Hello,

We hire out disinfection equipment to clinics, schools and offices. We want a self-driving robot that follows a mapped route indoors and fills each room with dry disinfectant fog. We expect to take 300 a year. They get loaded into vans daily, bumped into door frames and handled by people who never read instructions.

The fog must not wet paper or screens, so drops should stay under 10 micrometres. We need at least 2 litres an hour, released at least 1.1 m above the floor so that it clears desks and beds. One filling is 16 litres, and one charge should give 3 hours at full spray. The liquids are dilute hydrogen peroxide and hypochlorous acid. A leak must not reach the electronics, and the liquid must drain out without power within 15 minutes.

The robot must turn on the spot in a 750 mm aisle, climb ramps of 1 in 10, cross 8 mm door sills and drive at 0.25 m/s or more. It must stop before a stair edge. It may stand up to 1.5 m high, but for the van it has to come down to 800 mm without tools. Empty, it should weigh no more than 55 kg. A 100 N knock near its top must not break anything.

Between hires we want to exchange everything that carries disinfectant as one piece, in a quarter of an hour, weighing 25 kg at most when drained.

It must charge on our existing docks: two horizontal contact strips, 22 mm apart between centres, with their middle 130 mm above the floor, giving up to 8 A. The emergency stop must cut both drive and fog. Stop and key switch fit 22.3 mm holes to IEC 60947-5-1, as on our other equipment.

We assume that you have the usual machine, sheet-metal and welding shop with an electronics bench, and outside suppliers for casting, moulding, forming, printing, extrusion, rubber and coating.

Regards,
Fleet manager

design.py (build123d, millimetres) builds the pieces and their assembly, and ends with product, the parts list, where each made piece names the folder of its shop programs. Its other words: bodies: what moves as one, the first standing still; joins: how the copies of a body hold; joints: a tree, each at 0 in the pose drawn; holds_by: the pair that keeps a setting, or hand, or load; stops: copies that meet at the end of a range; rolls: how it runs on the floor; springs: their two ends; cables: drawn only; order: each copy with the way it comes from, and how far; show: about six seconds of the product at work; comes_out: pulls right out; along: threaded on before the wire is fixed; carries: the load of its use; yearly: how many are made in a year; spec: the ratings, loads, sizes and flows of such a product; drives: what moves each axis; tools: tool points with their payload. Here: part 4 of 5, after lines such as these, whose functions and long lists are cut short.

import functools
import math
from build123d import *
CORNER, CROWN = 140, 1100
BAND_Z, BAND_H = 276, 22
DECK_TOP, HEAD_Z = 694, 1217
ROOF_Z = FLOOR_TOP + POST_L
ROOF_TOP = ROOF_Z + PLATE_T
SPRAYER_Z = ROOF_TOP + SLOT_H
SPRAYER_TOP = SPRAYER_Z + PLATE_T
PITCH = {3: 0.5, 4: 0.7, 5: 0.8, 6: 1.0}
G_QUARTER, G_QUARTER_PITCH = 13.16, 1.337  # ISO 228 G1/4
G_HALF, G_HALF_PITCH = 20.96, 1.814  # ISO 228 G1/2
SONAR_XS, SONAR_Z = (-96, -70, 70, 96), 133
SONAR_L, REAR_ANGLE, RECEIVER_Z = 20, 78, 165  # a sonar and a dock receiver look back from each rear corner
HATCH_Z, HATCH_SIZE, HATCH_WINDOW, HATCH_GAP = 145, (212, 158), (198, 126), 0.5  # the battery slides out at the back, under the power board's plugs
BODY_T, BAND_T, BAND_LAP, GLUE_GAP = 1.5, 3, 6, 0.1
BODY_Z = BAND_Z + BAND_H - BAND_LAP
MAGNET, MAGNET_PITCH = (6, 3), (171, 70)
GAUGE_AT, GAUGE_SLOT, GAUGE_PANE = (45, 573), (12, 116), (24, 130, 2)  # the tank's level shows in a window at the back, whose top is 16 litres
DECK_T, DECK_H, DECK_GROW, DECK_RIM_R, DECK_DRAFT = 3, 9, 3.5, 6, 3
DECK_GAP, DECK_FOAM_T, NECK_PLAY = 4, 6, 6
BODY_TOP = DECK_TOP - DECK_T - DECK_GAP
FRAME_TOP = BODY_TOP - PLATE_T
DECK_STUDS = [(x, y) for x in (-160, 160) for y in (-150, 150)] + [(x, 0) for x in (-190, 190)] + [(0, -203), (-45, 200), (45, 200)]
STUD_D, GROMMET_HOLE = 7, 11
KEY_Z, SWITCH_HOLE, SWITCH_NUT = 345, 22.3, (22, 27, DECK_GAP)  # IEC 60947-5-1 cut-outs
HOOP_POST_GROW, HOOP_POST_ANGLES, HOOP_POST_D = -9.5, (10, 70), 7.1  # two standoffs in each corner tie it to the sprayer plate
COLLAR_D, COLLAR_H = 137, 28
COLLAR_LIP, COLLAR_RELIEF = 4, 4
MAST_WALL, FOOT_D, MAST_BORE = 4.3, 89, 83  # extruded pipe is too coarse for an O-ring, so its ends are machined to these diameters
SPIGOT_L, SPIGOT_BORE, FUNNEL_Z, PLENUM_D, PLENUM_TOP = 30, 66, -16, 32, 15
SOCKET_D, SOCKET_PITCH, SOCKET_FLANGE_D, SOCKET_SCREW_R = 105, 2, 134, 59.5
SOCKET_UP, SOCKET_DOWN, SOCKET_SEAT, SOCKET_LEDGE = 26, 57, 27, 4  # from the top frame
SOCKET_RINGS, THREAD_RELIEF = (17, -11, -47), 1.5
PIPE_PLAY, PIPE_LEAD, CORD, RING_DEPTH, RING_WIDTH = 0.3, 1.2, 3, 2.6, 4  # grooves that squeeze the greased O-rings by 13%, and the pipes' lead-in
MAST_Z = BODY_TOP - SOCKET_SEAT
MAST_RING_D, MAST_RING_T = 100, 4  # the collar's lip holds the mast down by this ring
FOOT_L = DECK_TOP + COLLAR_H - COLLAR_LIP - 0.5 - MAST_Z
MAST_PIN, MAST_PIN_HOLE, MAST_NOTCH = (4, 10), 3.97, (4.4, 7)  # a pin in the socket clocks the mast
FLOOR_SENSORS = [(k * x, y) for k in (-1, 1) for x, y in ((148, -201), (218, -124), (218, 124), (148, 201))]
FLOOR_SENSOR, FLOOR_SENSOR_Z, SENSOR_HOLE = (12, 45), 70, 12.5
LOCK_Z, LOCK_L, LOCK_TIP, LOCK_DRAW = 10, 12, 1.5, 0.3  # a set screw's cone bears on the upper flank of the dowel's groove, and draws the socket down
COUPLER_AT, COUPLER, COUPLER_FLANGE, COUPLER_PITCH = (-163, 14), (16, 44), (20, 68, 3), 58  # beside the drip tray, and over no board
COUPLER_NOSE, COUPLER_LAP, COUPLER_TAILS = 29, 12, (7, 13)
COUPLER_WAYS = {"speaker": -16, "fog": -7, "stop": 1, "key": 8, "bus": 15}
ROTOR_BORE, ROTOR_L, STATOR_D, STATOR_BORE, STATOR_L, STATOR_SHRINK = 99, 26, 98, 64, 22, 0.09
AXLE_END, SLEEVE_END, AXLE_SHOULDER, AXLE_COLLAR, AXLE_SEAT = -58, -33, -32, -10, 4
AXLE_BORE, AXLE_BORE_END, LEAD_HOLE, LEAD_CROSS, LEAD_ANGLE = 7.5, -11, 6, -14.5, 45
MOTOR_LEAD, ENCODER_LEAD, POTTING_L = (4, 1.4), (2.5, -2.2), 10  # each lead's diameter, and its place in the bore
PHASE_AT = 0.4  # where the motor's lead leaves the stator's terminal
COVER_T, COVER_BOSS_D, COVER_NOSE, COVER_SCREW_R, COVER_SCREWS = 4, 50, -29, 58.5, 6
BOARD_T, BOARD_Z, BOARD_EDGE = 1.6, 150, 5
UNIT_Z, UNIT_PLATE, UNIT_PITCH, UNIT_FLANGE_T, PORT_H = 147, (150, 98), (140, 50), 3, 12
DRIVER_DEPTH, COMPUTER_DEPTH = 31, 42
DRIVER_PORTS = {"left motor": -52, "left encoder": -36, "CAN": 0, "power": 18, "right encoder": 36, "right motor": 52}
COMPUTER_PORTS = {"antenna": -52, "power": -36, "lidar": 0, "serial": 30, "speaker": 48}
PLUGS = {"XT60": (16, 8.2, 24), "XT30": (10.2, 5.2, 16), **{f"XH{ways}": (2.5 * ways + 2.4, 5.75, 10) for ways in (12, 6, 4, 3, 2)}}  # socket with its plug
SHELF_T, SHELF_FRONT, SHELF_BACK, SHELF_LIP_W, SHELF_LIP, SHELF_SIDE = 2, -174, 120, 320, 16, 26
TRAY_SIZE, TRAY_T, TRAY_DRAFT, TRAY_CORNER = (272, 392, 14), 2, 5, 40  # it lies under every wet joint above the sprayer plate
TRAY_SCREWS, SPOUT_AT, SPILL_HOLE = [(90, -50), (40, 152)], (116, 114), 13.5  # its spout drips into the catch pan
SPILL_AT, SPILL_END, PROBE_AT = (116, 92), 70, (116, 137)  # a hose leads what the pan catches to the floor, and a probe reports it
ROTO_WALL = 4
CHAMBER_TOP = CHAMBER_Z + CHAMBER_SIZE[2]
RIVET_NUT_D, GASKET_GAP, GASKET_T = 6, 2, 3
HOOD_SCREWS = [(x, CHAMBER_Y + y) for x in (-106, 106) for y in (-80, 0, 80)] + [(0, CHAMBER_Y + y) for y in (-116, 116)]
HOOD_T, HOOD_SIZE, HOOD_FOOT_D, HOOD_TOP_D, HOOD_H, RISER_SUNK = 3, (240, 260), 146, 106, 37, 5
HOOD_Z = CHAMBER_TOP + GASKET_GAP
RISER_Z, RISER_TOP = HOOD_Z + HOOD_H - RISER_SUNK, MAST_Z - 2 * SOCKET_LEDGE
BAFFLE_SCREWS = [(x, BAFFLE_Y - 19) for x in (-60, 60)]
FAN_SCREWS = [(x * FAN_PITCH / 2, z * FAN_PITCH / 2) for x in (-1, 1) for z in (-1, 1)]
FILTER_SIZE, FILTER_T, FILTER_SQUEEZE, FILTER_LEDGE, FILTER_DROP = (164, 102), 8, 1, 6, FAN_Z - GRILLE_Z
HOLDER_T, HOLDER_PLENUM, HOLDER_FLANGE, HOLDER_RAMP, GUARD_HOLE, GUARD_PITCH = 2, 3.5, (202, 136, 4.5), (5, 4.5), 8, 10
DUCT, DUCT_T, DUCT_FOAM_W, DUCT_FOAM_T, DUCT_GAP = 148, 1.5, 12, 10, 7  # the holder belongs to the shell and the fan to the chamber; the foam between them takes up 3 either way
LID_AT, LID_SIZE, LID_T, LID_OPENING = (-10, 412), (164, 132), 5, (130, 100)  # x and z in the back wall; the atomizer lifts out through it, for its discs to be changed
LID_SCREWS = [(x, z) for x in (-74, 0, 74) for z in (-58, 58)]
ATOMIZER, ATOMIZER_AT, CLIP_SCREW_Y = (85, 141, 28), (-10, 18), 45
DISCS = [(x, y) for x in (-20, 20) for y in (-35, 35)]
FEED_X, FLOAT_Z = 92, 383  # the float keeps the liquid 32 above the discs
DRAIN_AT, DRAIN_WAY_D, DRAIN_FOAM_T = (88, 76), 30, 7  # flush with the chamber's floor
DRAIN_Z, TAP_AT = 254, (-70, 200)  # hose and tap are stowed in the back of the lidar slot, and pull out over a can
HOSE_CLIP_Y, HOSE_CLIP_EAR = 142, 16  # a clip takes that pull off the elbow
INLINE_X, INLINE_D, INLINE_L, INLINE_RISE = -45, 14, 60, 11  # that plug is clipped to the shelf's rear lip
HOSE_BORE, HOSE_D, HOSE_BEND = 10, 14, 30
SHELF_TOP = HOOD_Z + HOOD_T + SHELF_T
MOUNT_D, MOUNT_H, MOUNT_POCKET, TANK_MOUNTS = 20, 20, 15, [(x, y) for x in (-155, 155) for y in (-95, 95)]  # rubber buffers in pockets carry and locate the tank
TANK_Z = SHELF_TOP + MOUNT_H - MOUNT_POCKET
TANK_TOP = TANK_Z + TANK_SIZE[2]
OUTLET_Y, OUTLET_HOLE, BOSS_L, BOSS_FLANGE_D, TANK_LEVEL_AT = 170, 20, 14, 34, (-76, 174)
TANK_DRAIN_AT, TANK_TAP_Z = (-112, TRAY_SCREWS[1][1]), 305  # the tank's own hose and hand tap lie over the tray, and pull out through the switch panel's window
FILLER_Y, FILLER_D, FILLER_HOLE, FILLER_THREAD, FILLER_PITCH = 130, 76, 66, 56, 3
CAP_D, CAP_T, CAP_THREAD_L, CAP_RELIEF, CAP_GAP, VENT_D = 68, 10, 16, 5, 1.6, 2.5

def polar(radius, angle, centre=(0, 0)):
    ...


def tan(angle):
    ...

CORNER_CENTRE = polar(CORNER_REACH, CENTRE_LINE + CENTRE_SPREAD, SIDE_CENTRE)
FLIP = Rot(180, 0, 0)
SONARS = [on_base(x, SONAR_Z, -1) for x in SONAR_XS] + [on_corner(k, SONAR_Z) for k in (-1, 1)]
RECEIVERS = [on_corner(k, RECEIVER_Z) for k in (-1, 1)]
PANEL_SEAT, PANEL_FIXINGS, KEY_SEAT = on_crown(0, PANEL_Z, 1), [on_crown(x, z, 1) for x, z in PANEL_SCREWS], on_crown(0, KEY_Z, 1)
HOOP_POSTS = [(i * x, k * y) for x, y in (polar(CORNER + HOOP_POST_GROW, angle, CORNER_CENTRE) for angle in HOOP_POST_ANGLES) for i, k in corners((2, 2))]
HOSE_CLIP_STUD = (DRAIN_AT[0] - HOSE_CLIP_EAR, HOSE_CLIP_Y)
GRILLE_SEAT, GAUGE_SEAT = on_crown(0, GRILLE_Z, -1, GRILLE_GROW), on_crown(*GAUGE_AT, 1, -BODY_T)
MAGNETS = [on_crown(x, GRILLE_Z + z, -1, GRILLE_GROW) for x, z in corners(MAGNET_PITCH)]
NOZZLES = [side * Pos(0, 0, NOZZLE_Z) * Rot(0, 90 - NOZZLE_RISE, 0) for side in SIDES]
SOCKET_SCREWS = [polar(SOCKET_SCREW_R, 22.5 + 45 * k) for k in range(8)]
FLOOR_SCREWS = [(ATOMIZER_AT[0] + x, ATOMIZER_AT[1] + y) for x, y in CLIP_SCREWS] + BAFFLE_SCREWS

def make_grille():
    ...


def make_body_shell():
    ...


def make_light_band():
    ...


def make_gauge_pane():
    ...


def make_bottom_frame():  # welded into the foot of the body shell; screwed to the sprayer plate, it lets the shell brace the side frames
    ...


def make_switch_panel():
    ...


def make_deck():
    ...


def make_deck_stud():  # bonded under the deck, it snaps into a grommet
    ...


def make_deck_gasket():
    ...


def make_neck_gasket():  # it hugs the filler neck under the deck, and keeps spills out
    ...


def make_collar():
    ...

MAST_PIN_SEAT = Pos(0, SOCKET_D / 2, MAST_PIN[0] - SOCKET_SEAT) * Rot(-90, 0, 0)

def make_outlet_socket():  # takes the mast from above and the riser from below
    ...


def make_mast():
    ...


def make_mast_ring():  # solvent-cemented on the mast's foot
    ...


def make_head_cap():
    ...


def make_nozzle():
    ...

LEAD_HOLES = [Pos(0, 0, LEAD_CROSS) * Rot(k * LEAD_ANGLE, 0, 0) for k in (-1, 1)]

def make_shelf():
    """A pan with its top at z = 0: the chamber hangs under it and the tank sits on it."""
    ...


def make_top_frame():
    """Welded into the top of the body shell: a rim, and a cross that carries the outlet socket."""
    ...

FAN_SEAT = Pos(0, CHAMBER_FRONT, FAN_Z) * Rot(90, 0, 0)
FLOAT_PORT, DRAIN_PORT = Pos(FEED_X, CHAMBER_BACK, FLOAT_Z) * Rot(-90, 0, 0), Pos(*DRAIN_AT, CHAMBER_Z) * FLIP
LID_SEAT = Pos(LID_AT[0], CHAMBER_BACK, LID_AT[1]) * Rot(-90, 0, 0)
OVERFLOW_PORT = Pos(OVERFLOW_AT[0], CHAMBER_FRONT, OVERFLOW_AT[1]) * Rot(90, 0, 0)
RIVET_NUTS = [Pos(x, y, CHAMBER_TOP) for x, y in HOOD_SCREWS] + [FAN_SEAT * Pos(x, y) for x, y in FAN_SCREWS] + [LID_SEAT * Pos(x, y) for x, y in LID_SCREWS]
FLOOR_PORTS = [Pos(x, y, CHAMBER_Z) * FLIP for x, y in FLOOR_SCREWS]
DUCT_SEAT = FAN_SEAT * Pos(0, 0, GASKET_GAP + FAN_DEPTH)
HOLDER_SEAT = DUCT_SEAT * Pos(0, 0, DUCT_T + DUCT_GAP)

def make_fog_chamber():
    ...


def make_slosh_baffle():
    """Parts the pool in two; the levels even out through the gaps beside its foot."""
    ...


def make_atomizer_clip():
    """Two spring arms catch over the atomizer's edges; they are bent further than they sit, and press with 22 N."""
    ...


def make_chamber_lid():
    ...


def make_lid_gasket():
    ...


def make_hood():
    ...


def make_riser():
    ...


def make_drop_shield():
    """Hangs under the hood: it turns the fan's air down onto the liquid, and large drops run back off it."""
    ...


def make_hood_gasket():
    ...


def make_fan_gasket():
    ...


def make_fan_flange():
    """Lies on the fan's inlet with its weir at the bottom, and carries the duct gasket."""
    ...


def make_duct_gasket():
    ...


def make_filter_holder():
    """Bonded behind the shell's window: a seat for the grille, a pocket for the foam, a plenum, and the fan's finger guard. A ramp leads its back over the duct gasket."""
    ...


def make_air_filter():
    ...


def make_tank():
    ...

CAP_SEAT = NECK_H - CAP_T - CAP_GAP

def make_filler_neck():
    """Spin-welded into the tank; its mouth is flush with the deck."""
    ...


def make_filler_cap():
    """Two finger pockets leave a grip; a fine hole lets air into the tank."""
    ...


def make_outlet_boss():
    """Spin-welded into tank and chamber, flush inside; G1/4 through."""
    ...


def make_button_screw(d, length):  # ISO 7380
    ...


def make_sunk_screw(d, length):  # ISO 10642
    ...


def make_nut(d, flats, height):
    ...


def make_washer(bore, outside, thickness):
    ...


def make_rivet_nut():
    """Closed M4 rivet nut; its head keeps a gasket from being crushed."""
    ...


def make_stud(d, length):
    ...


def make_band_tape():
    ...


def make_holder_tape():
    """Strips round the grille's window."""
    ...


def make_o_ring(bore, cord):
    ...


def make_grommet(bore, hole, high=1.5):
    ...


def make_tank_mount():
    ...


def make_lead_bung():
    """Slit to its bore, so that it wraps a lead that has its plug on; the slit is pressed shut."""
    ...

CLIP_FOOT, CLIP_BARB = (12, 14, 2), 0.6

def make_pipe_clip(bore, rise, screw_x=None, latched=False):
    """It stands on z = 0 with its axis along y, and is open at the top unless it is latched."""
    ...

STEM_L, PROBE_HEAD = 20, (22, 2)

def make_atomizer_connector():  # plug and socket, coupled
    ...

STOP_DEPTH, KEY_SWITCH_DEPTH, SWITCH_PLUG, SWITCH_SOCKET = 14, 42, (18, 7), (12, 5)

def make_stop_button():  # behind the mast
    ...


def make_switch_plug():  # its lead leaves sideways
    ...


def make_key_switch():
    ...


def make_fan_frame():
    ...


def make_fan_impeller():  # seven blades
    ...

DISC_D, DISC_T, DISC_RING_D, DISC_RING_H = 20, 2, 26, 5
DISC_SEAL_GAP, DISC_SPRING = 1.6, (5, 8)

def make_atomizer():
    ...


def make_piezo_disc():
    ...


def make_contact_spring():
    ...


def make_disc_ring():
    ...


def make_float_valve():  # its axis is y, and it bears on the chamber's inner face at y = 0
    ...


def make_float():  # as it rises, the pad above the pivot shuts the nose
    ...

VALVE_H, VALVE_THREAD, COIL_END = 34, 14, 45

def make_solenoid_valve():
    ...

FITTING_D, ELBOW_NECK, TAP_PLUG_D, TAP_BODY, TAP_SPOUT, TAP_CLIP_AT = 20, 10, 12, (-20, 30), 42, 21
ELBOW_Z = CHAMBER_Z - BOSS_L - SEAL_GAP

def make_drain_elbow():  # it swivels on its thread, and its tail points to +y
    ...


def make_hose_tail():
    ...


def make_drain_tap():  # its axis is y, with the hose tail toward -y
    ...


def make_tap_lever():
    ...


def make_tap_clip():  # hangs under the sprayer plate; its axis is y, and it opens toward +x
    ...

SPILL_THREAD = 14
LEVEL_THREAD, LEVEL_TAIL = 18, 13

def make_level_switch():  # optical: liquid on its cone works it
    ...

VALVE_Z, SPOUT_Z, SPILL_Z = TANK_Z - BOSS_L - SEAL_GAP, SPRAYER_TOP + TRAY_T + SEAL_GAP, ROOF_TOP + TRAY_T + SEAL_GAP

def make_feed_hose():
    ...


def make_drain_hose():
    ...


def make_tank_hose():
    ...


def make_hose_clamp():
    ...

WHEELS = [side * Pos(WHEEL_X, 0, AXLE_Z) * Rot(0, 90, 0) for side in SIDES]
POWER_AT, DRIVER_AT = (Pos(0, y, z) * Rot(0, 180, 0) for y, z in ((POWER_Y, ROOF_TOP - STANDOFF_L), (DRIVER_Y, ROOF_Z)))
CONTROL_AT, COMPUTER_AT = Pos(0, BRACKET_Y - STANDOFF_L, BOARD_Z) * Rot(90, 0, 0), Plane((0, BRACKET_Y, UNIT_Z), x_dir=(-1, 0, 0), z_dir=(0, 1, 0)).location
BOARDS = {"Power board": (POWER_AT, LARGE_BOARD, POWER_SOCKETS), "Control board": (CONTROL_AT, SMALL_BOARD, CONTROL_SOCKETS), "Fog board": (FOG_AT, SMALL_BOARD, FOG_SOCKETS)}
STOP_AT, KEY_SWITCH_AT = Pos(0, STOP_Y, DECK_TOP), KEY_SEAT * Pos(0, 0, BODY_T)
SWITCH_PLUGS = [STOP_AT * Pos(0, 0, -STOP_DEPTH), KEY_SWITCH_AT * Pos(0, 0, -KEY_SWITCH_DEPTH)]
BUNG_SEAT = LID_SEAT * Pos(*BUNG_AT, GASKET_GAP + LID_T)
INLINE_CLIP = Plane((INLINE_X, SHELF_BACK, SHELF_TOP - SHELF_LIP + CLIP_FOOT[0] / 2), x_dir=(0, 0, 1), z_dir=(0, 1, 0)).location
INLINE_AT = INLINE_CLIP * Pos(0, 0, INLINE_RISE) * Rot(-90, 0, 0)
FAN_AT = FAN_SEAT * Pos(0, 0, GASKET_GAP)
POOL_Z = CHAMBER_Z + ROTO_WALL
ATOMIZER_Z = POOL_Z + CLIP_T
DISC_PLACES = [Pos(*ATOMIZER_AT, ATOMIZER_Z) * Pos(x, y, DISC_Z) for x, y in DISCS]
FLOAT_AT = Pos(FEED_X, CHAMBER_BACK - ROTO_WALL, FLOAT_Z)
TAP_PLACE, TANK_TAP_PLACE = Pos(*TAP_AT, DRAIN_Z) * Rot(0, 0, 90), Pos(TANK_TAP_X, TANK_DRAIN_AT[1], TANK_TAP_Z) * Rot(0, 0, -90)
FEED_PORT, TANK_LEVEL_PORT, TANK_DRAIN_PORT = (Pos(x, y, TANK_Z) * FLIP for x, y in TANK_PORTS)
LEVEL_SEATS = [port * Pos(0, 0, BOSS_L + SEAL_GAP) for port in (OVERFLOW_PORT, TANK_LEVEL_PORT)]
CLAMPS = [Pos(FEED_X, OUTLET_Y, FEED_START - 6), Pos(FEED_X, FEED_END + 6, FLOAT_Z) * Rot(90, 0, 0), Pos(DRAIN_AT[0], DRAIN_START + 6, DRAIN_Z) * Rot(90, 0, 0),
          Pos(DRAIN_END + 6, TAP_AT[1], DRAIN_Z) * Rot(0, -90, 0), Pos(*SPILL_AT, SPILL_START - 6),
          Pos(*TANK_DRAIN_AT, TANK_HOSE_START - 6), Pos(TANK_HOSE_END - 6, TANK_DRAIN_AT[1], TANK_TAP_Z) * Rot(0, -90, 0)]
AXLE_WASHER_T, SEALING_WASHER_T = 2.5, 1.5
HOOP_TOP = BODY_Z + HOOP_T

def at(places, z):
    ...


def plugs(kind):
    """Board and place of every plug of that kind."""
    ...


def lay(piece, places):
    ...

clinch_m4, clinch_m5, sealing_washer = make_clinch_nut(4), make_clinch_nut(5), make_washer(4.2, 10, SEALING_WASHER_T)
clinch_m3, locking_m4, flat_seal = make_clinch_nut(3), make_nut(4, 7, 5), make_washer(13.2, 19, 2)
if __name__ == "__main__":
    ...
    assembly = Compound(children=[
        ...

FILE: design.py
        Pos(0, 0, SHELF_TOP) * make_shelf(),  # Shelf-1
        *lay(make_tank_mount(), at(TANK_MOUNTS, SHELF_TOP)),  # Tank mount
        *lay(make_nut(6, 10, 7), [p * FLIP for p in at(TANK_MOUNTS, SHELF_TOP - SHELF_T)]),  # Mount nut

        Location() * make_fog_chamber(),  # Fog chamber-1
        *lay(make_rivet_nut(), RIVET_NUTS),  # Rivet nut
        Pos(0, 0, POOL_Z) * make_slosh_baffle(),  # Slosh baffle-1
        Pos(*ATOMIZER_AT, POOL_Z) * make_atomizer_clip(),  # Atomizer clip-1
        Pos(*ATOMIZER_AT, ATOMIZER_Z) * make_atomizer(),  # Atomizer-1
        *lay(make_contact_spring(), [p * Pos(0, 0, -DISC_SPRING[1]) for p in DISC_PLACES]),  # Contact spring
        *lay(make_o_ring(16, 2), [p * Pos(0, 0, -DISC_SEAL_GAP / 2) for p in DISC_PLACES]),  # Disc O-ring
        *lay(make_piezo_disc(), DISC_PLACES),  # Piezo disc
        *lay(make_disc_ring(), [p * Pos(0, 0, DISC_T) for p in DISC_PLACES]),  # Disc ring
        *lay(make_button_screw(4, 16), [p * Pos(0, 0, SEALING_WASHER_T) for p in FLOOR_PORTS]),  # Floor screw
        *lay(locking_m4, at(FLOOR_SCREWS[:2], ATOMIZER_Z) + at(BAFFLE_SCREWS, POOL_Z + HOOD_T)),  # Floor nut
        FLOAT_AT * make_float_valve(),  # Float valve-1
        FLOAT_AT * make_float(),  # Float-1
        FLOAT_PORT * Pos(0, 0, -ROTO_WALL) * FLIP * make_washer(21, 30, 2),  # Valve seal-1
        FLOAT_PORT * make_nut(G_HALF, 27, 6),  # Valve nut-1
        Pos(*DRAIN_AT, ELBOW_Z) * make_drain_elbow(),  # Drain elbow-1
        *lay(make_drain_tap(), [TAP_PLACE, TANK_TAP_PLACE]),  # Drain tap
        *lay(make_tap_lever(), [TAP_PLACE, TANK_TAP_PLACE]),  # Tap lever
        TAP_PLACE * Pos(0, TAP_CLIP_AT) * make_tap_clip(),  # Tap clip-1
        Pos(DRAIN_AT[0], HOSE_CLIP_Y, SPRAYER_Z) * Rot(0, 180, 0) * make_pipe_clip(HOSE_D - 0.6, SPRAYER_Z - DRAIN_Z, HOSE_CLIP_EAR, latched=True),  # Hose clip-1
        Pos(*HOSE_CLIP_STUD, SPRAYER_TOP) * FLIP * make_stud(4, 12),  # Clip stud-1
        Pos(*HOSE_CLIP_STUD, SPRAYER_Z - CLIP_FOOT[2]) * FLIP * locking_m4,  # Clip nut-1
        BUNG_SEAT * make_lead_bung(),  # Lead bung-1
        INLINE_CLIP * make_pipe_clip(INLINE_D, INLINE_RISE),  # Plug clip-1
        INLINE_AT * make_atomizer_connector(),  # Atomizer connector-1
        *lay(flat_seal, [p * FLIP for p in LEVEL_SEATS]),  # Level seal
        *lay(make_level_switch(), LEVEL_SEATS),  # Level switch
        FAN_SEAT * make_fan_gasket(),  # Fan gasket-1
        FAN_AT * make_fan_frame(),  # Fan frame-1
        FAN_AT * make_fan_impeller(),  # Fan impeller-1
        DUCT_SEAT * make_fan_flange(),  # Fan flange-1
        DUCT_SEAT * Pos(0, 0, DUCT_T) * make_duct_gasket(),  # Duct gasket-1
        HOLDER_SEAT * make_filter_holder(),  # Filter holder-1
        GRILLE_SEAT * make_holder_tape(),  # Holder tape-1
        *lay(make_stud(*MAGNET), [p * FLIP for p in MAGNETS]),  # Grille magnet
        *lay(make_button_screw(4, 45), [DUCT_SEAT * p for p in at(FAN_SCREWS, DUCT_T)]),  # Fan screw
        HOLDER_SEAT * Pos(0, -FILTER_DROP, HOLDER_T + HOLDER_PLENUM) * make_air_filter(),  # Air filter-1
        LID_SEAT * make_lid_gasket(),  # Lid gasket-1
        LID_SEAT * Pos(0, 0, GASKET_GAP) * make_chamber_lid(),  # Chamber lid-1
        *lay(make_button_screw(4, 16), [LID_SEAT * p for p in at(LID_SCREWS, GASKET_GAP + LID_T)]),  # Lid screw
        Pos(0, 0, CHAMBER_TOP) * make_hood_gasket(),  # Hood gasket-1
        Pos(0, 0, HOOD_Z) * make_hood(),  # Hood-1
        Pos(0, 0, HOOD_Z) * make_drop_shield(),  # Drop shield-1
        Pos(0, 0, RISER_Z) * make_riser(),  # Riser-1
        *lay(make_button_screw(4, 16), at(HOOD_SCREWS, SHELF_TOP)),  # Hood screw

        Pos(0, 0, TANK_Z) * make_tank(),  # Tank-1
        Pos(0, FILLER_Y, TANK_TOP) * make_filler_neck(),  # Filler neck-1
        Pos(0, FILLER_Y, DECK_TOP) * make_filler_cap(),  # Filler cap-1
        Pos(0, FILLER_Y, DECK_TOP - CAP_T - CAP_GAP / 2) * make_o_ring(FILLER_THREAD + 4, 2),  # Cap O-ring-1
        *lay(make_outlet_boss(), [p * FLIP for p in (FEED_PORT, TANK_LEVEL_PORT, TANK_DRAIN_PORT, DRAIN_PORT, OVERFLOW_PORT)]),  # Outlet boss
        *lay(flat_seal, [Pos(FEED_X, OUTLET_Y, VALVE_Z), Pos(*DRAIN_AT, ELBOW_Z), Pos(*SPOUT_AT, SPRAYER_TOP + TRAY_T), Pos(*SPILL_AT, ROOF_TOP + TRAY_T), Pos(*TANK_DRAIN_AT, VALVE_Z)]),  # Outlet seal
        Pos(FEED_X, OUTLET_Y, VALVE_Z) * make_solenoid_valve(),  # Solenoid valve-1
        Pos(FEED_X, 0, 0) * make_feed_hose(),  # Feed hose-1
        Pos(0, 0, DRAIN_Z) * make_drain_hose(),  # Drain hose-1
        Pos(*TANK_DRAIN_AT, VALVE_Z) * make_hose_tail(),  # Hose tail-1
        Pos(0, TANK_DRAIN_AT[1], 0) * make_tank_hose(),  # Tank hose-1
        *lay(make_hose_clamp(), CLAMPS),  # Hose clamp

        Location() * make_body_shell(),  # Body shell-1
        Location() * make_grille(),  # Grille-1
        GAUGE_SEAT * Pos(0, 0, -GAUGE_PANE[2] - GLUE_GAP) * make_gauge_pane(),  # Gauge pane-1
        Pos(0, 0, FRAME_TOP) * make_top_frame(),  # Top frame-1
        Pos(0, 0, BODY_Z) * make_bottom_frame(),  # Bottom frame-1
        *lay(make_washer(4, HOOP_POST_D, HOOP_TOP - SPRAYER_TOP), [p * FLIP for p in at(HOOP_POSTS, HOOP_TOP)]),  # Body standoff
        *lay(make_button_screw(4, 10), [p * FLIP for p in at(HOOP_POSTS, SPRAYER_Z)]),  # Body screw
        Pos(0, 0, BODY_Z) * make_band_tape(),  # Band tape-1
        Pos(0, 0, BAND_Z) * make_light_band(),  # Light band-1
        *lay(clinch_m4, [p * Pos(0, 0, -BODY_T) * FLIP for p in PANEL_FIXINGS]),  # Panel nut
        Location() * make_switch_panel(),  # Switch panel-1
        *lay(make_button_screw(4, 6), [p * Pos(0, 0, BODY_T) for p in PANEL_FIXINGS]),  # Panel screw
        STOP_AT * make_stop_button(),  # Stop button-1
        KEY_SWITCH_AT * make_key_switch(),  # Key switch-1
        *lay(make_nut(*SWITCH_NUT), [STOP_AT * Pos(0, 0, -DECK_T) * FLIP, KEY_SEAT * Pos(0, 0, -0.1) * FLIP]),  # Switch nut
        *lay(make_switch_plug(), SWITCH_PLUGS),  # Switch plug
        *lay(clinch_m4, [p * FLIP for p in at(SOCKET_SCREWS, FRAME_TOP)]),  # Socket nut
        Pos(0, 0, BODY_TOP) * make_outlet_socket(),  # Outlet socket-1

        Pos(0, 0, BODY_TOP) * MAST_PIN_SEAT * FLIP * make_stud(*MAST_PIN),  # Mast pin-1
        *lay(make_o_ring(FOOT_D, CORD), [Pos(0, 0, BODY_TOP + z) for z in SOCKET_RINGS]),  # Socket O-ring
        *lay(make_sunk_screw(4, 10), at(SOCKET_SCREWS, BODY_TOP + DECK_GAP)),  # Socket screw
        *lay(make_grommet(STUD_D, GROMMET_HOLE), at(DECK_STUDS, FRAME_TOP)),  # Deck grommet
        Pos(0, 0, BODY_TOP) * make_deck_gasket(),  # Deck gasket-1
        Pos(0, FILLER_Y, BODY_TOP) * make_neck_gasket(),  # Neck gasket-1
        Pos(0, 0, DECK_TOP) * make_deck(),  # Deck-1
        *lay(make_deck_stud(), at(DECK_STUDS, DECK_TOP - DECK_T)),  # Deck stud
        Pos(0, 0, DECK_TOP) * make_collar(),  # Collar-1
        Pos(0, 0, MAST_Z) * make_mast(),  # Mast-1
        Pos(0, 0, MAST_Z + FOOT_L - MAST_RING_T) * make_mast_ring(),  # Mast ring-1
        Pos(0, 0, HEAD_Z) * make_head_cap(),  # Head cap-1
        Pos(0, 0, HEAD_Z - SPIGOT_L / 2) * make_o_ring(MAST_BORE - 2 * CORD, CORD),  # Head O-ring-1
        *lay(make_nozzle(), [Pos(0, 0, HEAD_Z) * place for place in NOZZLES]),  # Nozzle
    ])


# ================================================================ The product

def n(piece, first, last=None):
    """The names of copies first to last of a piece."""
    return [f"{piece}-{k}" for k in range(first, (last or first) + 1)]


def per(piece, count, side):
    """The copies of a piece on the left (0) or right (1) side, where each side has count of them."""
    return n(piece, side * count + 1, (side + 1) * count)


def joined(copies, other, how):
    return [[copy, other, how] for copy in copies]


def put(copies, way=None, travel=None, **more):
    return {"put": [copies] if isinstance(copies, str) else copies, **({"from": list(way), "travel": travel} if way else {}), **more}


def group(name, *steps):
    return {"group": name, "steps": list(steps)}


def point(place, *local):
    return tuple(round(v, 2) for v in (place * Pos(*local)).position)


def outward(place, sign=1):
    return tuple(round(sign * v, 4) for v in Plane(place).z_dir)


def made(material, finish, **more):
    return {"material": material, "finish": finish, **more}


def bought(name, finish=None, material=None, grams=None, **more):
    return {"bought": name, **{k: v for k, v in (("finish", finish), ("material", material), ("grams", grams)) if v}, **more}


def thread(male, d, pitch, start, end):
    return {"male": male, "d": d, "pitch": pitch, "from": list(start), "to": list(end)}


def axial(male, d, pitch, z0, z1):
    return [thread(male, d, pitch, (0, 0, z0), (0, 0, z1))]


UP, DOWN, BACK, FRONT, LEFT, RIGHT = (0, 0, 1), (0, 0, -1), (0, 1, 0), (0, -1, 0), (1, 0, 0), (-1, 0, 0)
WHITE, WHITE_PAINT, BLACK, BLACK_PAINT, NATURAL = "#f1efe9 plastic", "#f1efe9 paint", "black plastic", "black paint", "#dfe3e0 plastic"
S235, DC01, INOX, ALU, ALU_SHEET = "mild steel S235", "steel DC01", "stainless steel 304", "aluminium 6061-T6", "aluminium 5052-H32"

# The foams: soft semi-closed EPDM under the deck and at the fan's duct (8 kPa as fitted), EPDM sponge for pads and wet gaskets, open-cell polyurethane for the filter
MADE = {
    "Base shell": made("ABS", WHITE), "Slot liner": made("ABS", BLACK), "Body shell": made(ALU_SHEET, WHITE_PAINT), "Light band": made("acrylic", "#a9d6ff plastic"),
    "Switch panel": made(ALU_SHEET, WHITE_PAINT), "Deck": made("ABS", WHITE), "Deck stud": made("ABS", WHITE), "Deck gasket": made("foam", "black foam"),
    "Collar": made("acetal (POM)", WHITE, threads=axial(False, SOCKET_D, SOCKET_PITCH, 0, COLLAR_H - COLLAR_LIP - COLLAR_RELIEF)),
    "Outlet socket": made("PVC", "grey plastic", threads=axial(True, SOCKET_D, SOCKET_PITCH, DECK_GAP + DECK_T, SOCKET_UP)),
    "Mast": made("PVC", WHITE), "Head cap": made("PP", WHITE), "Nozzle": made("PP", WHITE),
    "Bottom plate": made(S235, BLACK_PAINT), "Top plate": made(S235, BLACK_PAINT), "Chassis post": made(ALU, "aluminium"), "Slot post": made("stainless steel 303", "stainless steel"),
    "Guide": made("hardened shaft steel", "steel"), "End block": made(ALU, "aluminium"), "Carrier": made("structural steel S355", "zinc steel"), "Spring": made("spring steel", "blackened steel"),
    "Stop washer": made("rubber NR", "black rubber"), "Buffer": made("rubber NR", "black rubber"),
    "Axle": made("alloy steel 42CrMo4", "blackened steel"), "Seal sleeve": made("stainless steel 303", "stainless steel"),
    "Stator hub": made(ALU, "aluminium"), "Hub drum": made(ALU, "aluminium"), "Hub cover": made(ALU, "aluminium"), "Tyre": made("rubber NR", "dark grey rubber"),
    "Battery strap": made(DC01, "zinc steel"), "Battery pad": made("foam", "black foam"), "Board bracket": made(DC01, "zinc steel"), "Battery drawer": made(DC01, "zinc steel"),
    "Contact block": made("acetal (POM)", BLACK), "Charging contact": made("copper", "nickel"),
    "Power board": made("FR4", "green plastic"), "Control board": made("FR4", "green plastic"), "Fog board": made("FR4", "green plastic"),
    "Sprayer plate": made(ALU_SHEET, BLACK_PAINT), "Side frame": made(INOX, "stainless steel"), "Shelf": made(INOX, "stainless steel"), "Top frame": made(ALU_SHEET, WHITE_PAINT), "Drip tray": made("PP", "grey plastic"),
    "Fog chamber": made("HDPE", "#aab0b6 plastic"), "Hood": made("PP", "#aab0b6 plastic"), "Riser": made("PP", "#aab0b6 plastic"), "Drop shield": made("PP", "#aab0b6 plastic"),
    "Hood gasket": made("foam", "black foam"), "Fan gasket": made("foam", "black foam"), "Filter holder": made("PA12", "grey plastic"), "Air filter": made("foam", "#c9c9c4 foam"),
    "Tank": made("HDPE", NATURAL), "Outlet boss": made("HDPE", NATURAL, threads=axial(False, G_QUARTER, G_QUARTER_PITCH, -BOSS_L, ROTO_WALL)),
    "Filler neck": made("HDPE", WHITE, threads=axial(False, FILLER_THREAD, FILLER_PITCH, -ROTO_WALL, CAP_SEAT)),
    "Filler cap": made("PP", WHITE, threads=axial(True, FILLER_THREAD, FILLER_PITCH, -CAP_T - CAP_GAP - CAP_THREAD_L, -CAP_T - CAP_GAP - CAP_RELIEF)),
    "Service hatch": made(ALU_SHEET, WHITE_PAINT), "Chamber lid": made("PP", "#aab0b6 plastic"), "Lid gasket": made("foam", "black foam"), "Neck gasket": made("foam", "black foam"),
    "Grille": made("stainless steel 430", WHITE_PAINT), "Gauge pane": made("acrylic", "clear"), "Mast ring": made("PVC", "grey plastic"),
    "Slosh baffle": made("PP", "#aab0b6 plastic"), "Atomizer clip": made("stainless spring steel 301", "stainless steel", flexible=True), "Drain gasket": made("foam", "black foam"),
    "Bottom frame": made(ALU_SHEET, WHITE_PAINT), "Post socket": made(ALU, "aluminium"), "Catch pan": made("PP", "grey plastic"),
    "Fan flange": made("PVC", "grey plastic"), "Duct gasket": made("foam", "black foam"),
}

MOTOR = "frameless outer-rotor brushless motor 24 V 100 W, 5 N m, 12 N m peak"
CASTER = "stainless swivel caster 65 x 20, polyurethane wheel, ball race, 60 kg"
LIDAR = "planar lidar 5 V 2 W, 25 m, 10 Hz, with its motor"
FOG_FAN = "moisture-proof fan 120 x 32 with its brushless motor, 24 V 7 W"
ATOMIZER_UNIT = "ultrasonic atomizer, four 20 mm discs at 1.7 MHz, 36 V 115 W, with dry-run and thermal cut-out"
FLOAT_VALVE, TAP = "float valve G1/2, PP, 10 mm hose tail", "in-line drain tap, PP, 10 mm hose tail"
STAINLESS = dict(finish="stainless steel", material="stainless steel 316")

BOUGHT = {
    "Caster plate": bought(CASTER, "stainless steel", INOX, 120), "Caster fork": bought(CASTER, "stainless steel", INOX, 130), "Caster wheel": bought(CASTER, "dark grey rubber", "TPU", 70),
    "Motor stator": bought(MOTOR, "copper", "steel", 780), "Motor rotor": bought(MOTOR, "blackened steel", "steel", 340),
    "Encoder board": bought("magnetic encoder 1024 lines with Hall sensors, 5 V", "green plastic", "FR4", 8), "Encoder ring": bought("encoder magnet ring 43 x 50 x 2", "dark grey plastic", "ferrite", 4),
    "Cover bearing inner ring": bought("BEARING 6004"), "Cover bearing outer ring": bought("BEARING 6004"), "Drum bearing inner ring": bought("BEARING 6002"), "Drum bearing outer ring": bought("BEARING 6002"),
    "Shaft seal": bought("shaft seal DIN 3760 25 x 35 x 5", "black rubber", "rubber NBR", 4), "Key": bought("parallel key DIN 6885 A 5 x 5 x 10", "steel", "steel C45", 2),
    "Lead sleeve": bought("silicone cable sleeve 4.6 x 6.2 x 13", "red rubber", "silicone", 0.2), "Lead potting": bought("silicone potting compound", "black rubber", "silicone", 0.3),
    "Guide bush": bought("flanged linear ball bushing LMH12UU, 12 x 21 x 30, sealed", "steel", "bearing steel 100Cr6", 57),
    "Bearing washer": bought("wave spring washer 15.2 x 20, 1.2 high when free", "blackened steel", "spring steel", 0.3),
    "Drawer pin": bought("shoulder screw DIN 923 M5 x 2.5", grams=3, threads=axial(True, 5, PITCH[5], 0, -7), **STAINLESS),
    "Thumb screw": bought("knurled thumb screw M4 x 12", grams=7, threads=axial(True, 4, PITCH[4], 0, -12), **STAINLESS),
    "Battery": bought("lithium-ion battery pack 7S 25.9 V 28 Ah with protection board, thermistor and 30 A fuse", "#2a56a8 plastic", None, 5800),
    "Motor driver": bought("two-channel brushless servo driver 24 V, 15 A a channel, CAN, with dynamic brake", "black anodised aluminium", "aluminium", 450),
    "Computer": bought("fanless navigation computer 12 V 15 W", "dark grey anodised aluminium", "aluminium", 750),
    "Boost converter": bought("potted boost converter 24 V to 36 V 150 W", "aluminium", "aluminium", 230),
    "XT60 connector": bought("XT60 socket and plug, 30 A", "yellow plastic", "PA6", 7), "XT30 connector": bought("XT30 socket and plug, 15 A", "yellow plastic", "PA6", 3),
    **{f"XH{ways} connector": bought(f"JST XH {ways}-way socket and plug, 3 A", "white plastic", "PA6", 1) for ways in (2, 3, 4, 6, 12)},
    **{f"Module {half}": bought(f"floating drawer connector, 2 x 25 A and 14 x 3 A, keyed, {half}", BLACK, "PBT-GF30", 40) for half in ("socket", "plug")},
    "Atomizer connector": bought("in-line plug and socket, two poles, keyed, IP67, 5 A", BLACK, "PA6", 12), "Switch plug": bought("keyed right-angle plug for a 22 mm switch, 3 A", BLACK, "PA6", 3),
    "Lidar base": bought(LIDAR, BLACK, "ABS", 110), "Lidar head": bought(LIDAR, BLACK, "ABS", 80),
    "Leak probe": bought("leak probe M12x1 with two electrodes, 5 V", BLACK, "PP", 10, threads=axial(True, FLOOR_SENSOR[0], 1, 0, -STEM_L)),
    "Antenna": bought("screw-mount WLAN puck antenna M12x1", BLACK, "ABS", 35, threads=axial(True, FLOOR_SENSOR[0], 1, 0, -STEM_L)), "Speaker": bought("loudspeaker 50 mm, 4 ohm 3 W", "blackened steel", "steel", 60),
    "Sonar": bought("ultrasonic range sensor 14 mm, 5 V, RS485", BLACK, "aluminium", 10), "Sonar sleeve": bought("sleeve for a 14 mm ultrasonic sensor", "#f1efe9 rubber", "silicone", 1),
    "Dock receiver": bought("infrared dock receiver 14 mm, 5 V, RS485", "#3a1418 plastic", "PC", 6),
    "Floor sensor": bought("photoelectric cliff sensor M12x1, 5 V, with background suppression", "nickel", "brass", 20, threads=axial(True, FLOOR_SENSOR[0], 1, 0, FLOOR_SENSOR[1])),
    "Sensor nut": bought("sensor nut M12x1", "nickel", "brass", 4, threads=axial(False, FLOOR_SENSOR[0], 1, 0, 4)),
    "Light strip": bought("side-emitting blue LED strip 24 V 10 W, self-adhesive", "#a9d6ff plastic", "silicone", 110),
    "Holder tape": bought("double-sided acrylic foam tape 11 x 0.6", "#f1efe9 plastic", "acrylic", 4),
    "Band tape": bought("double-sided acrylic foam tape 6 x 0.6", "#f1efe9 plastic", "acrylic", 5), "Ring terminal": bought("crimp ring terminal M3, 1.5 mm2", "tin", "copper", 1),
    "Edge trim": bought("edge trim, U section for a 3.5 mm wall", "black rubber", "rubber EPDM", 60),
    "Stop button": bought("short-body emergency stop switch 22 mm, IP65, two closed contacts, 24 V 3 A", "red plastic", "PA6", 50, threads=axial(True, 22, 1, 0, -12)),
    "Key switch": bought("key switch 22 mm: off, on and a sprung start, 24 V 3 A", "chrome", "zinc", 60, threads=axial(True, 22, 1, 0, -12)),
    "Switch nut": bought("panel nut M22x1", BLACK, "PA6", 2, threads=axial(False, 22, 1, 0, SWITCH_NUT[2])),
    "Fan frame": bought(FOG_FAN, BLACK, "PBT-GF30", 190), "Fan impeller": bought(FOG_FAN, BLACK, "PBT-GF30", 90),
    "Atomizer": bought(ATOMIZER_UNIT, "stainless steel", INOX, 850, threads=[thread(False, DISC_RING_D, 1, (x, y, ATOMIZER[2]), (x, y, ATOMIZER[2] - DISC_RING_H)) for x, y in DISCS]),
    "Contact spring": bought("contact spring 0.4 x 5, 11 long when free", grams=0.2, **STAINLESS), "Disc O-ring": bought("ORING 16x2", material="rubber EPDM"),
    "Piezo disc": bought("ceramic atomizer disc 20 mm", "white plastic", "ceramic", 3), "Disc ring": bought("retaining ring M26x1 for a 20 mm disc", grams=12, threads=axial(True, DISC_RING_D, 1, 0, DISC_RING_H), **STAINLESS),
    "Float valve": bought(FLOAT_VALVE, "#efe6c0 plastic", "PP", 16, threads=[thread(True, G_HALF, G_HALF_PITCH, (0, 0, 0), (0, 16, 0))]), "Float": bought(FLOAT_VALVE, NATURAL, "PP", 10),
    "Valve nut": bought("back nut G1/2", "#efe6c0 plastic", "PP", 2, threads=axial(False, G_HALF, G_HALF_PITCH, 0, 6)), "Valve seal": bought("flat seal 21 x 30 x 2", "black rubber", "rubber EPDM", 1),
    "Drain tap": bought(TAP, NATURAL, "PP", 20), "Tap lever": bought(TAP, "blue plastic", "PP", 3), "Tap clip": bought("self-adhesive pipe clip 20", BLACK, "PA6", 4),
    "Tank tap clip": bought("screw-on pipe clip 20", BLACK, "PP", 3), "Hose clip": bought("screw-on hose clip 14 with a latch", BLACK, "PP", 3), "Plug clip": bought("self-adhesive pipe clip 14", BLACK, "PA6", 2),
    "Hose tail": bought("hose tail G1/4, PP, 10 mm", NATURAL, "PP", 4, threads=axial(True, G_QUARTER, G_QUARTER_PITCH, 0, VALVE_THREAD)),
    "Drain elbow": bought("swivel elbow G1/4, PP, 10 mm hose tail", NATURAL, "PP", 9, threads=axial(True, G_QUARTER, G_QUARTER_PITCH, 0, VALVE_THREAD)),
    "Tray outlet": bought("flat-head tank outlet G1/4, PP, 10 mm hose tail", NATURAL, "PP", 3, threads=axial(True, G_QUARTER, G_QUARTER_PITCH, 0, -SPILL_THREAD)),
    "Outlet nut": bought("back nut G1/4", NATURAL, "PP", 1, threads=axial(False, G_QUARTER, G_QUARTER_PITCH, 0, 5)), **{f"{name} seal": bought("flat seal 13.2 x 19 x 2", "black rubber", "rubber EPDM", 1) for name in ("Level", "Outlet")},
    "Solenoid valve": bought("direct-acting solenoid valve G1/4, PP, normally shut, 24 V 5 W", BLACK, "PP", 110, threads=axial(True, G_QUARTER, G_QUARTER_PITCH, 0, VALVE_THREAD)),
    "Level switch": bought("optical level switch G1/4, 5 V", "#3a4450 plastic", "PPSU", 10, threads=axial(True, G_QUARTER, G_QUARTER_PITCH, 0, -LEVEL_THREAD)),
    "Feed hose": bought("silicone hose 10 x 14", NATURAL, "silicone", 10, tube=HOSE_D), "Drain hose": bought("silicone hose 10 x 14, drain", NATURAL, "silicone", 22, tube=HOSE_D),
    "Spill hose": bought("silicone hose 10 x 14, spill", NATURAL, "silicone", 14, tube=HOSE_D), "Tank hose": bought("silicone hose 10 x 14, tank", NATURAL, "silicone", 24, tube=HOSE_D),
    "Hose clamp": bought("open-end ear clamp 14", grams=2, **STAINLESS),
    "Lead bung": bought("slit rubber bung 18 for a 5 mm lead", "black rubber", "rubber EPDM", 4), "Stem seal": bought("flat seal 12 x 16 x 2", "black rubber", "rubber EPDM", 1),
    "Cable grommet": bought("sleeve grommet 10 x 14, 6 high", "black rubber", "rubber EPDM", 2), "Deck grommet": bought("grommet 7 x 11", "black rubber", "rubber EPDM", 1),
    "Hatch nut": bought("thin-head rivet nut M4", "aluminium", "aluminium", 0.5, threads=axial(False, 4, PITCH[4], HATCH_GAP, -10)),
    "Rivet nut": bought("closed rivet nut M4", grams=2, threads=axial(False, 4, PITCH[4], GASKET_GAP, -13), **STAINLESS), "Sealing washer": bought("bonded sealing washer M4", grams=1, **STAINLESS),
    "Socket O-ring": bought("ORING 89x3", material="rubber EPDM"), "Head O-ring": bought("ORING 77x3", material="rubber EPDM"), "Cap O-ring": bought("ORING 60x2", material="rubber EPDM"),
    "Tank mount": bought("rubber buffer 20 x 20 with an M6 x 12 stud", "black rubber", "rubber EPDM", 14, threads=axial(True, 6, PITCH[6], 0, -12)),
    "Standoff": bought("STANDOFF M3x12"), "Speaker stud": bought("STUD M3x10"), "Speaker nut": bought("ISO10511 M3"), "Mount nut": bought("ISO7040 M6"), "Contact washer": bought("DIN137 M3"),
    "Axle washer": bought("ISO7089 M14"), "Axle nut": bought("ISO10511 M14x1.5"), "Contact nut": bought("ISO4032 M3"), "Body standoff": bought("STANDOFF M4x16"),
    "Set screw": bought("cone-point set screw ISO 4027 M6 x 12 with a locking patch", grams=2, threads=axial(True, 6, PITCH[6], 3 - LOCK_TIP / 2, LOCK_L), **STAINLESS),
    "Clip stud": bought("STUD M4x12"), "Clip nut": bought("ISO10511 M4"), "Lidar nut": bought("CLINCH M3"), "Coupler nut": bought("CLINCH M3"),
    "Strap stud": bought("STUD M4x10"), "Strap nut": bought("ISO10511 M4"), "Bush nut": bought("ISO10511 M4"), "Floor nut": bought("ISO10511 M4", **STAINLESS),
    "Grille magnet": bought("MAGNET 6x3"), "Mast pin": bought("ISO2338 4x10", **STAINLESS),
    # In the stainless frames and shelf, clinch nuts and standoffs are of the hardened stainless kind
    **{f"{name} nut": bought("CLINCH M5") for name in ("Caster", "Foot", "Head", "Shelf")},
    **{f"{name} nut": bought("CLINCH M4") for name in ("Unit", "Dock", "Boost", "Panel", "Socket", "Drawer", "Bracket", "Shell", "Tray")},
    # Screws without a locking nut go in with medium thread-locker, but for those of the hatch, the switch panel, the chamber's lid and the terminals,
    # and for the shell, lidar, fan and socket screws: these pass through ABS or PVC, which it can crack, and have a dry nylon patch instead
    **{f"{name} screw": bought(size, "stainless steel", INOX) for name, size in {
        "Caster": "ISO7380 M5x10", "Post": "ISO7380 M6x16", "Guide": "ISO10642 M5x16", "Block": "ISO7380 M5x12", "Encoder": "ISO7380 M3x8", "Cover": "ISO7380 M3x10",
        "Upper bush": "ISO4762 M4x6", "Lower bush": "ISO4762 M4x12", "Bracket": "ISO7380 M4x8", "Unit": "ISO7380 M4x8", "Board": "ISO7380 M3x8", "Lidar": "ISO7380 M3x8", "Boost": "ISO7380 M4x8", "Hatch": "ISO7380 M4x10",
        "Coupler": "ISO7380 M3x8"}.items()},
    "Shell screw": bought("ISO7380 M4x12", "blackened steel"),
    **{f"{name} screw": bought(size, **STAINLESS) for name, size in {
        "Contact": "ISO10642 M3x20", "Terminal": "ISO10642 M3x8", "Dock": "ISO4762 M4x16", "Tray": "ISO7380 M4x12", "Frame": "ISO7380 M5x10", "Floor": "ISO7380 M4x16", "Fan": "ISO7380 M4x45",
        "Hood": "ISO7380 M4x16", "Lid": "ISO7380 M4x16", "Panel": "ISO7380 M4x6", "Socket": "ISO10642 M4x10", "Seat": "ISO7380 M5x12", "Body": "ISO7380 M4x10"}.items()},
}

SIDE_NAMES, CASTER_NAMES = ("left", "right"), ("front right", "rear right", "front left", "rear left")
SOLDERED = [(board, f"{kind} connector-{k}") for kind in PLUGS for k, (board, _) in enumerate(plugs(kind), 1)]


def one(side, *pieces):
    return [f"{piece}-{side + 1}" for piece in pieces]


def wheel_joins(side):
    axle, hub, stator, drum, cover = one(side, "Axle", "Stator hub", "Motor stator", "Hub drum", "Hub cover")
    return [*joined(one(side, "Stator hub", "Key") + per("Lead sleeve", 2, side), axle, "press"),
            [stator, hub, "press"], *joined(one(side, "Lead potting"), axle, "glue"),  # the stator is shrunk on; the potting sticks as it cures
            *joined(one(side, "Motor rotor", "Tyre"), drum, "glue"), *joined(one(side, "Drum bearing outer ring"), drum, "press"),
            *joined(one(side, "Cover bearing outer ring", "Shaft seal"), cover, "press"), *joined(one(side, "Encoder ring"), cover, "glue")]


def wheel_steps(side):
    """The hub motor, the sprung unit round it, and the unit's way onto the bottom plate."""
    name, out, inward = SIDE_NAMES[side], (LEFT, RIGHT)[side], (RIGHT, LEFT)[side]
    bushes, guide_screws, blocks = per("Guide bush", 4, side), per("Guide screw", 4, side), per("End block", 2, side)
    return [
        group(f"{name} drum", put(one(side, "Hub drum")), put(one(side, "Drum bearing inner ring", "Drum bearing outer ring"), inward, 50),
              put(one(side, "Motor rotor"), inward, 50), put(one(side, "Tyre"), inward, 50)),
        group(f"{name} cover", put(one(side, "Hub cover")), put(one(side, "Cover bearing inner ring", "Cover bearing outer ring"), out, 20),
              put(one(side, "Shaft seal"), inward, 15), put(one(side, "Encoder ring"), out, 15)),
        group(f"{name} stator", put(one(side, "Stator hub")), put(one(side, "Encoder board"), inward, 30), put(per("Encoder screw", 2, side), inward, 30), put(one(side, "Motor stator"), inward, 40)),
        group(f"{name} motor", put(one(side, "Axle")), put(one(side, "Key"), DOWN, 15),
              *[put(sleeve, outward(WHEELS[side] * hole), 20) for sleeve, hole in zip(per("Lead sleeve", 2, side), LEAD_HOLES)], put(f"@{name} stator", out, 50),
              put(one(side, "Bearing washer"), out, 20), put(f"@{name} drum", out, 60), put(f"@{name} cover", inward, 50), put(per("Cover screw", COVER_SCREWS, side), inward, 20), put(one(side, "Seal sleeve"), inward, 40),
              put(one(side, "Lead potting"), in_place="poured")),
        group(f"{name} carrier", put(one(side, "Carrier")), put(bushes[1::2], path=[[0, 0, -26], [inward[0] * 45, 0, 0]]), put(per("Upper bush screw", 4, side), path=[[0, 0, -14], [inward[0] * 45, 0, 0]]),
              put(bushes[::2], DOWN, 70), put(per("Lower bush screw", 4, side), DOWN, 70), put(per("Bush nut", 4, side), path=[[0, 0, 8], [inward[0] * 45, 0, 0]]),
              put(f"@{name} motor", DOWN, 40), put(one(side, "Axle washer"), inward, 50), put(one(side, "Axle nut"), inward, 50)),
        group(f"{name} unit", put(blocks[0]), put(per("Guide", 2, side), UP, 20), put(guide_screws[:2], DOWN, 25), put(per("Stop washer", 2, side), UP, 150), put(f"@{name} carrier", UP, 230),
              put(per("Buffer", 2, side), UP, 70), put(per("Spring", 2, side), UP, 85), put(blocks[1], UP, 20), put(guide_screws[2:], UP, 25)),
        put(f"@{name} unit", UP, 240),
    ]


def board_steps(board):
    place = BOARDS[board][0]
    return group(board, put(f"{board}-1"), put([plug for its, plug in SOLDERED if its == board], outward(place), 30))


def sensor_steps():
    """Sleeves and sensors go into the base shell from outside."""
    sensors = n("Sonar", 1, len(SONARS)) + n("Dock receiver", 1, len(RECEIVERS))
    return [step for k, place in enumerate(SONARS + RECEIVERS) for step in (put(one(k, "Sonar sleeve"), outward(place), 20), put(sensors[k], outward(place), 30))]


def cable(d, colour, *stretches):
    """A lead through corners that are rounded to 3.3 diameters. Each stretch is a body and the corners that lie on it; between two stretches the lead hangs free."""
    through, radius = [], 3.3 * d
    for body, *path in stretches if isinstance(stretches[0][0], str) else [("frame", *stretches)]:
        line = [Vector(p) for p in path]
        ways = [(b - a).normalized() for a, b in zip(line, line[1:])]
        spots = [(line[0], ways[0])]
        for corner, before, after in zip(line[1:], ways, ways[1:]):
            reach = radius * tan(before.get_angle(after) / 2)
            spots += [(corner - before * reach, before), (corner + after * reach, after)]
        through += [[body, [round(v, 2) for v in p], [round(v, 4) for v in way]] for p, way in spots + [(line[-1], ways[-1])]]
    return {"d": d, "finish": f"{colour} rubber", "through": through}


def socket(board, ref, rise=16, aside=0):
    """Where a lead leaves its plug, and the corner at which it turns."""
    place, _, sockets = BOARDS[f"{board} board"]
    kind, x, y = sockets[ref]
    return [point(place, x + aside, y, BOARD_T + PLUGS[kind][2] + more) for more in (0, rise)]


def port(unit, name, reach=14):
    """The corner before a plug of the driver or the computer, and the plug."""
    place, depth, ports = {"driver": (DRIVER_AT, DRIVER_DEPTH, DRIVER_PORTS), "computer": (COMPUTER_AT, COMPUTER_DEPTH, COMPUTER_PORTS)}[unit]
    return [point(place, ports[name], UNIT_PLATE[1] / 2 + PORT_H + more, depth / 2) for more in (reach, 0)]


def coupler(lead, z):
    """Where a lead leaves the module socket or, above the lidar slot, the module plug; and the corner at this height at which it turns."""
    x, y = COUPLER_AT[0], COUPLER_AT[1] + COUPLER_WAYS[lead]
    return [(x, y, ROOF_TOP - COUPLER_TAILS[0] if z < ROOF_Z else SPRAYER_Z + COUPLER_TAILS[1]), (x, y, z)]


def switch_lead(k, angle, reach):
    """The corner beside the plug of the stop button (0) or the key switch (1), and the plug."""
    return [point(SWITCH_PLUGS[k], *polar(SWITCH_PLUG[0] / 2 + more, angle), -SWITCH_PLUG[1] / 2) for more in (reach, 0)]


def floor_leads(side):
    """The four floor sensors of the right (0) or left (1) side share a plug. The rear two's leads are tied under the top plate, clear of the wheel."""
    k, top = 2 * side - 1, FLOOR_SENSOR_Z + FLOOR_SENSOR[1]
    ways = [(-4.8, 24, []), (-1.6, 19, []), (1.6, 17, [(199, -120, 222), (199, 112, 222), (196, 116, top + 10)]), (4.8, 14.5, [(194, -116, 218), (194, 130, 218), (160, 170, top + 10)])]
    return [cable(3, "black", *socket("Control", f"J{4 + side}", rise, k * aside), *[(k * a, b, c) for a, b, c in way], (x, y, top + 10), (x, y, top))
            for (aside, rise, way), (x, y) in zip(ways, FLOOR_SENSORS[4 * side:])]


def wheel_leads(side):
    """Out through the hollow axle, up between the guides, and over in a loose bow to the driver."""
    name, wheel, k = SIDE_NAMES[side], WHEELS[side], 1 - 2 * side
    (motor_d, m), (encoder_d, e) = MOTOR_LEAD, ENCODER_LEAD
    motor = [point(wheel, 0, y, s) for y, s in ((STATOR_BORE / 2 - 6, PHASE_AT), (PHASE_AT - LEAD_CROSS, PHASE_AT), (m, LEAD_CROSS + m), (m, AXLE_END - 13.5))]
    encoder = [point(wheel, 0, y, s) for y, s in ((LEAD_CROSS - AXLE_SEAT + BOARD_T, AXLE_SEAT - BOARD_T), (e, LEAD_CROSS - e), (e, AXLE_END - 11))]
    return [cable(motor_d, "black", (f"{name} carrier", *motor, (*motor[-1][:2], 110)), ("frame", (k * 90, 42, 200), (k * 78, 70, 205), *port("driver", f"{name} motor", 29))),
            cable(encoder_d, "grey", (f"{name} carrier", *encoder, (*encoder[-1][:2], 110)), ("frame", (k * 98, 46, 200), (k * 84, 81, 205), *port("driver", f"{name} encoder", 40)))]


def tail(place, up, reach=16):
    """Where one of a sensor's two leads leaves it, and the corner at which it turns."""
    return [point(place, 0, 3 * up, -SONAR_L - more) for more in (0, reach)]


def sensor_leads():
    """The base shell's harness runs from sensor to sensor along its wall, and has one plug, behind the hatch."""
    def along(k):
        rear = [polar(CORNER - 4, angle, CORNER_CENTRE) for angle in (4, 22, 40, 58)]
        return [(k * x, y, SONAR_Z) for x, y in [*[(x, -y) for x, y in rear[::-1]], *rear]]
    first = tail(RECEIVERS[0], 1, 12)
    return [cable(3, "black", *path) for path in (
        [*socket("Power", "J9", 14), (*first[1][:2], 195), *first[::-1]],
        *[tail(receiver, -1, 11) + tail(sonar, 1, 11)[::-1] for receiver, sonar in zip(RECEIVERS, SONARS[4:])],
        *[tail(front, 1) + along(k) + tail(rear, -1)[::-1] for k, front, rear in ((-1, SONARS[0], SONARS[4]), (1, SONARS[3], SONARS[5]))],
        *[tail(SONARS[k], -1, 11) + tail(SONARS[k + 1], -1, 11)[::-1] for k in (0, 2)],
        [*tail(SONARS[1], 1, 20), (-25, -221, 150), (25, -221, 150), *tail(SONARS[2], 1, 20)[::-1]])]


product = {
    "name": "Dry-fog disinfection robot",
    "yearly": 300,
    "pieces": {**{name: {"folder": name.lower().replace(" ", "_"), **piece} for name, piece in MADE.items()}, **BOUGHT},
    "bodies": {
        "frame": ["Bottom plate-1"],
        **{f"{name} carrier": [*one(side, "Carrier", "Axle", "Key", "Stator hub", "Motor stator", "Encoder board", "Cover bearing inner ring", "Drum bearing inner ring", "Seal sleeve", "Axle washer", "Axle nut", "Lead potting"),
                               *one(side, "Bearing washer"), *[copy for piece in ("Guide bush", "Upper bush screw", "Lower bush screw", "Bush nut") for copy in per(piece, 4, side)],
                               *per("Encoder screw", 2, side), *per("Lead sleeve", 2, side)] for side, name in enumerate(SIDE_NAMES)},
        **{f"{name} wheel": [*one(side, "Hub drum", "Motor rotor", "Tyre", "Hub cover", "Shaft seal", "Encoder ring", "Cover bearing outer ring", "Drum bearing outer ring"),
                             *per("Cover screw", COVER_SCREWS, side)] for side, name in enumerate(SIDE_NAMES)},
        **{f"{name} {part}": one(k, f"Caster {part}") for k, name in enumerate(CASTER_NAMES) for part in ("fork", "wheel")},
        "lidar head": ["Lidar head-1"], "impeller": ["Fan impeller-1"], "float": ["Float-1"], "tap lever": ["Tap lever-1"], "tank tap lever": ["Tap lever-2"], "filler cap": ["Filler cap-1", "Cap O-ring-1"],
    },
    "joins": [
        *joined(n("Caster nut", 1, 16) + n("Drawer nut", 1, 2), "Bottom plate-1", "press"), *wheel_joins(0), *wheel_joins(1),
        *[[f"{piece}-{k}", f"Guide-{k}", "press"] for piece in ("Stop washer", "Buffer") for k in range(1, 5)],
        ["Battery pad-1", "Battery drawer-1", "glue"], ["Battery pad-2", "Battery strap-1", "glue"], *joined(n("Strap stud", 1, 4) + n("Dock nut", 1, 2), "Battery drawer-1", "press"),
        *joined(n("Unit nut", 5, 8) + n("Standoff", 6, 9) + n("Bracket nut", 1, 2), "Board bracket-1", "press"), *[[plug, f"{board}-1", "solder"] for board, plug in SOLDERED],
        *joined([*n("Shell nut", 1, 6), *n("Unit nut", 1, 4), *n("Standoff", 1, 5), *n("Lidar nut", 1, 4), *n("Coupler nut", 1, 2), "Cable grommet-1"], "Top plate-1", "press"), *joined(n("Hatch nut", 1, 4), "Base shell-1", "crimp"),
        ["Edge trim-1", "Base shell-1", "clamp"], *joined(n("Sonar sleeve", 1, 8), "Base shell-1", "snap"),
        *[[sensor, f"Sonar sleeve-{k}", "press"] for k, sensor in enumerate(n("Sonar", 1, 6) + n("Dock receiver", 1, 2), 1)],
        *joined([*n("Foot nut", 1, 4), *n("Tray nut", 1, 2), *n("Speaker stud", 1, 2), *n("Coupler nut", 3, 4), "Clip stud-1"], "Sprayer plate-1", "press"), *joined(["Light strip-1", "Tap clip-1"], "Sprayer plate-1", "glue"),
        *joined(n("Head nut", 1, 2), "Side frame-1", "press"), *joined(n("Head nut", 3, 4) + n("Boost nut", 1, 2) + n("Standoff", 10, 13), "Side frame-2", "press"),
        *joined(n("Shelf nut", 1, 4), "Shelf-1", "press"), *[["Tank-1", mount, "rests"] for mount in n("Tank mount", 1, 4)],
        *joined(n("Rivet nut", 1, 18), "Fog chamber-1", "crimp"), ["Air filter-1", "Filter holder-1", "clamp"], ["Atomizer-1", "Atomizer clip-1", "snap"],
        *joined(n("Grille magnet", 1, 4), "Filter holder-1", "glue"), *joined(n("Grille magnet", 1, 4), "Grille-1", "magnet"), ["Gauge pane-1", "Body shell-1", "glue"],
        *joined(["Filter holder-1", "Body shell-1"], "Holder tape-1", "glue"), ["Duct gasket-1", "Fan flange-1", "glue"],
        ["Lead bung-1", "Chamber lid-1", "press"], ["Plug clip-1", "Shelf-1", "glue"], ["Atomizer connector-1", "Plug clip-1", "snap"],
        ["Switch plug-1", "Stop button-1", "press"], ["Switch plug-2", "Key switch-1", "press"],
        *joined(["Riser-1", "Drop shield-1"], "Hood-1", "weld"), *joined(n("Nozzle", 1, 2), "Head cap-1", "weld"),  # hot-air welds
        *joined(["Filler neck-1", *n("Outlet boss", 1, 3)], "Tank-1", "weld"), *joined(n("Outlet boss", 4, 5), "Fog chamber-1", "weld"),  # spin welds
        *joined(["Top frame-1", "Bottom frame-1"], "Body shell-1", "weld"),  # TIG stitches, on a jig that sets the two frames apart by the side frames' height
        *joined(n("Body standoff", 1, len(HOOP_POSTS)), "Bottom frame-1", "press"),
        *joined(["Solenoid valve-1", "Float valve-1"], "Feed hose-1", "press"), *joined(["Drain elbow-1", "Drain tap-1"], "Drain hose-1", "press"), ["Tray outlet-2", "Spill hose-1", "press"],
        *joined(n("Hose clamp", 1, 2), "Feed hose-1", "clamp"), *joined(n("Hose clamp", 3, 4), "Drain hose-1", "clamp"), ["Hose clamp-5", "Spill hose-1", "clamp"], ["Drain tap-1", "Tap clip-1", "snap"],
        *joined(["Hose tail-1", "Drain tap-2"], "Tank hose-1", "press"), *joined(n("Hose clamp", 6, 7), "Tank hose-1", "clamp"), ["Drain tap-2", "Tank tap clip-1", "snap"], ["Hose clip-1", "Drain hose-1", "clamp"],
        *joined(["Light band-1", "Body shell-1"], "Band tape-1", "glue"), *joined(n("Panel nut", 1, 4), "Body shell-1", "press"), *joined(n("Socket nut", 1, 8) + n("Deck grommet", 1, len(DECK_STUDS)), "Top frame-1", "press"),
        ["Deck gasket-1", "Top frame-1", "glue"], ["Neck gasket-1", "Filler neck-1", "press"],
        *joined(n("Deck stud", 1, len(DECK_STUDS)), "Deck-1", "glue"), *[[f"Deck stud-{k}", f"Deck grommet-{k}", "snap"] for k in range(1, len(DECK_STUDS) + 1)],
        *joined([*n("Socket O-ring", 1, 2), "Head O-ring-1"], "Mast-1", "press"), ["Head O-ring-1", "Head cap-1", "press"], *joined([*n("Socket O-ring", 1, 3), "Mast pin-1"], "Outlet socket-1", "press"),
        ["Mast ring-1", "Mast-1", "glue"],
    ],
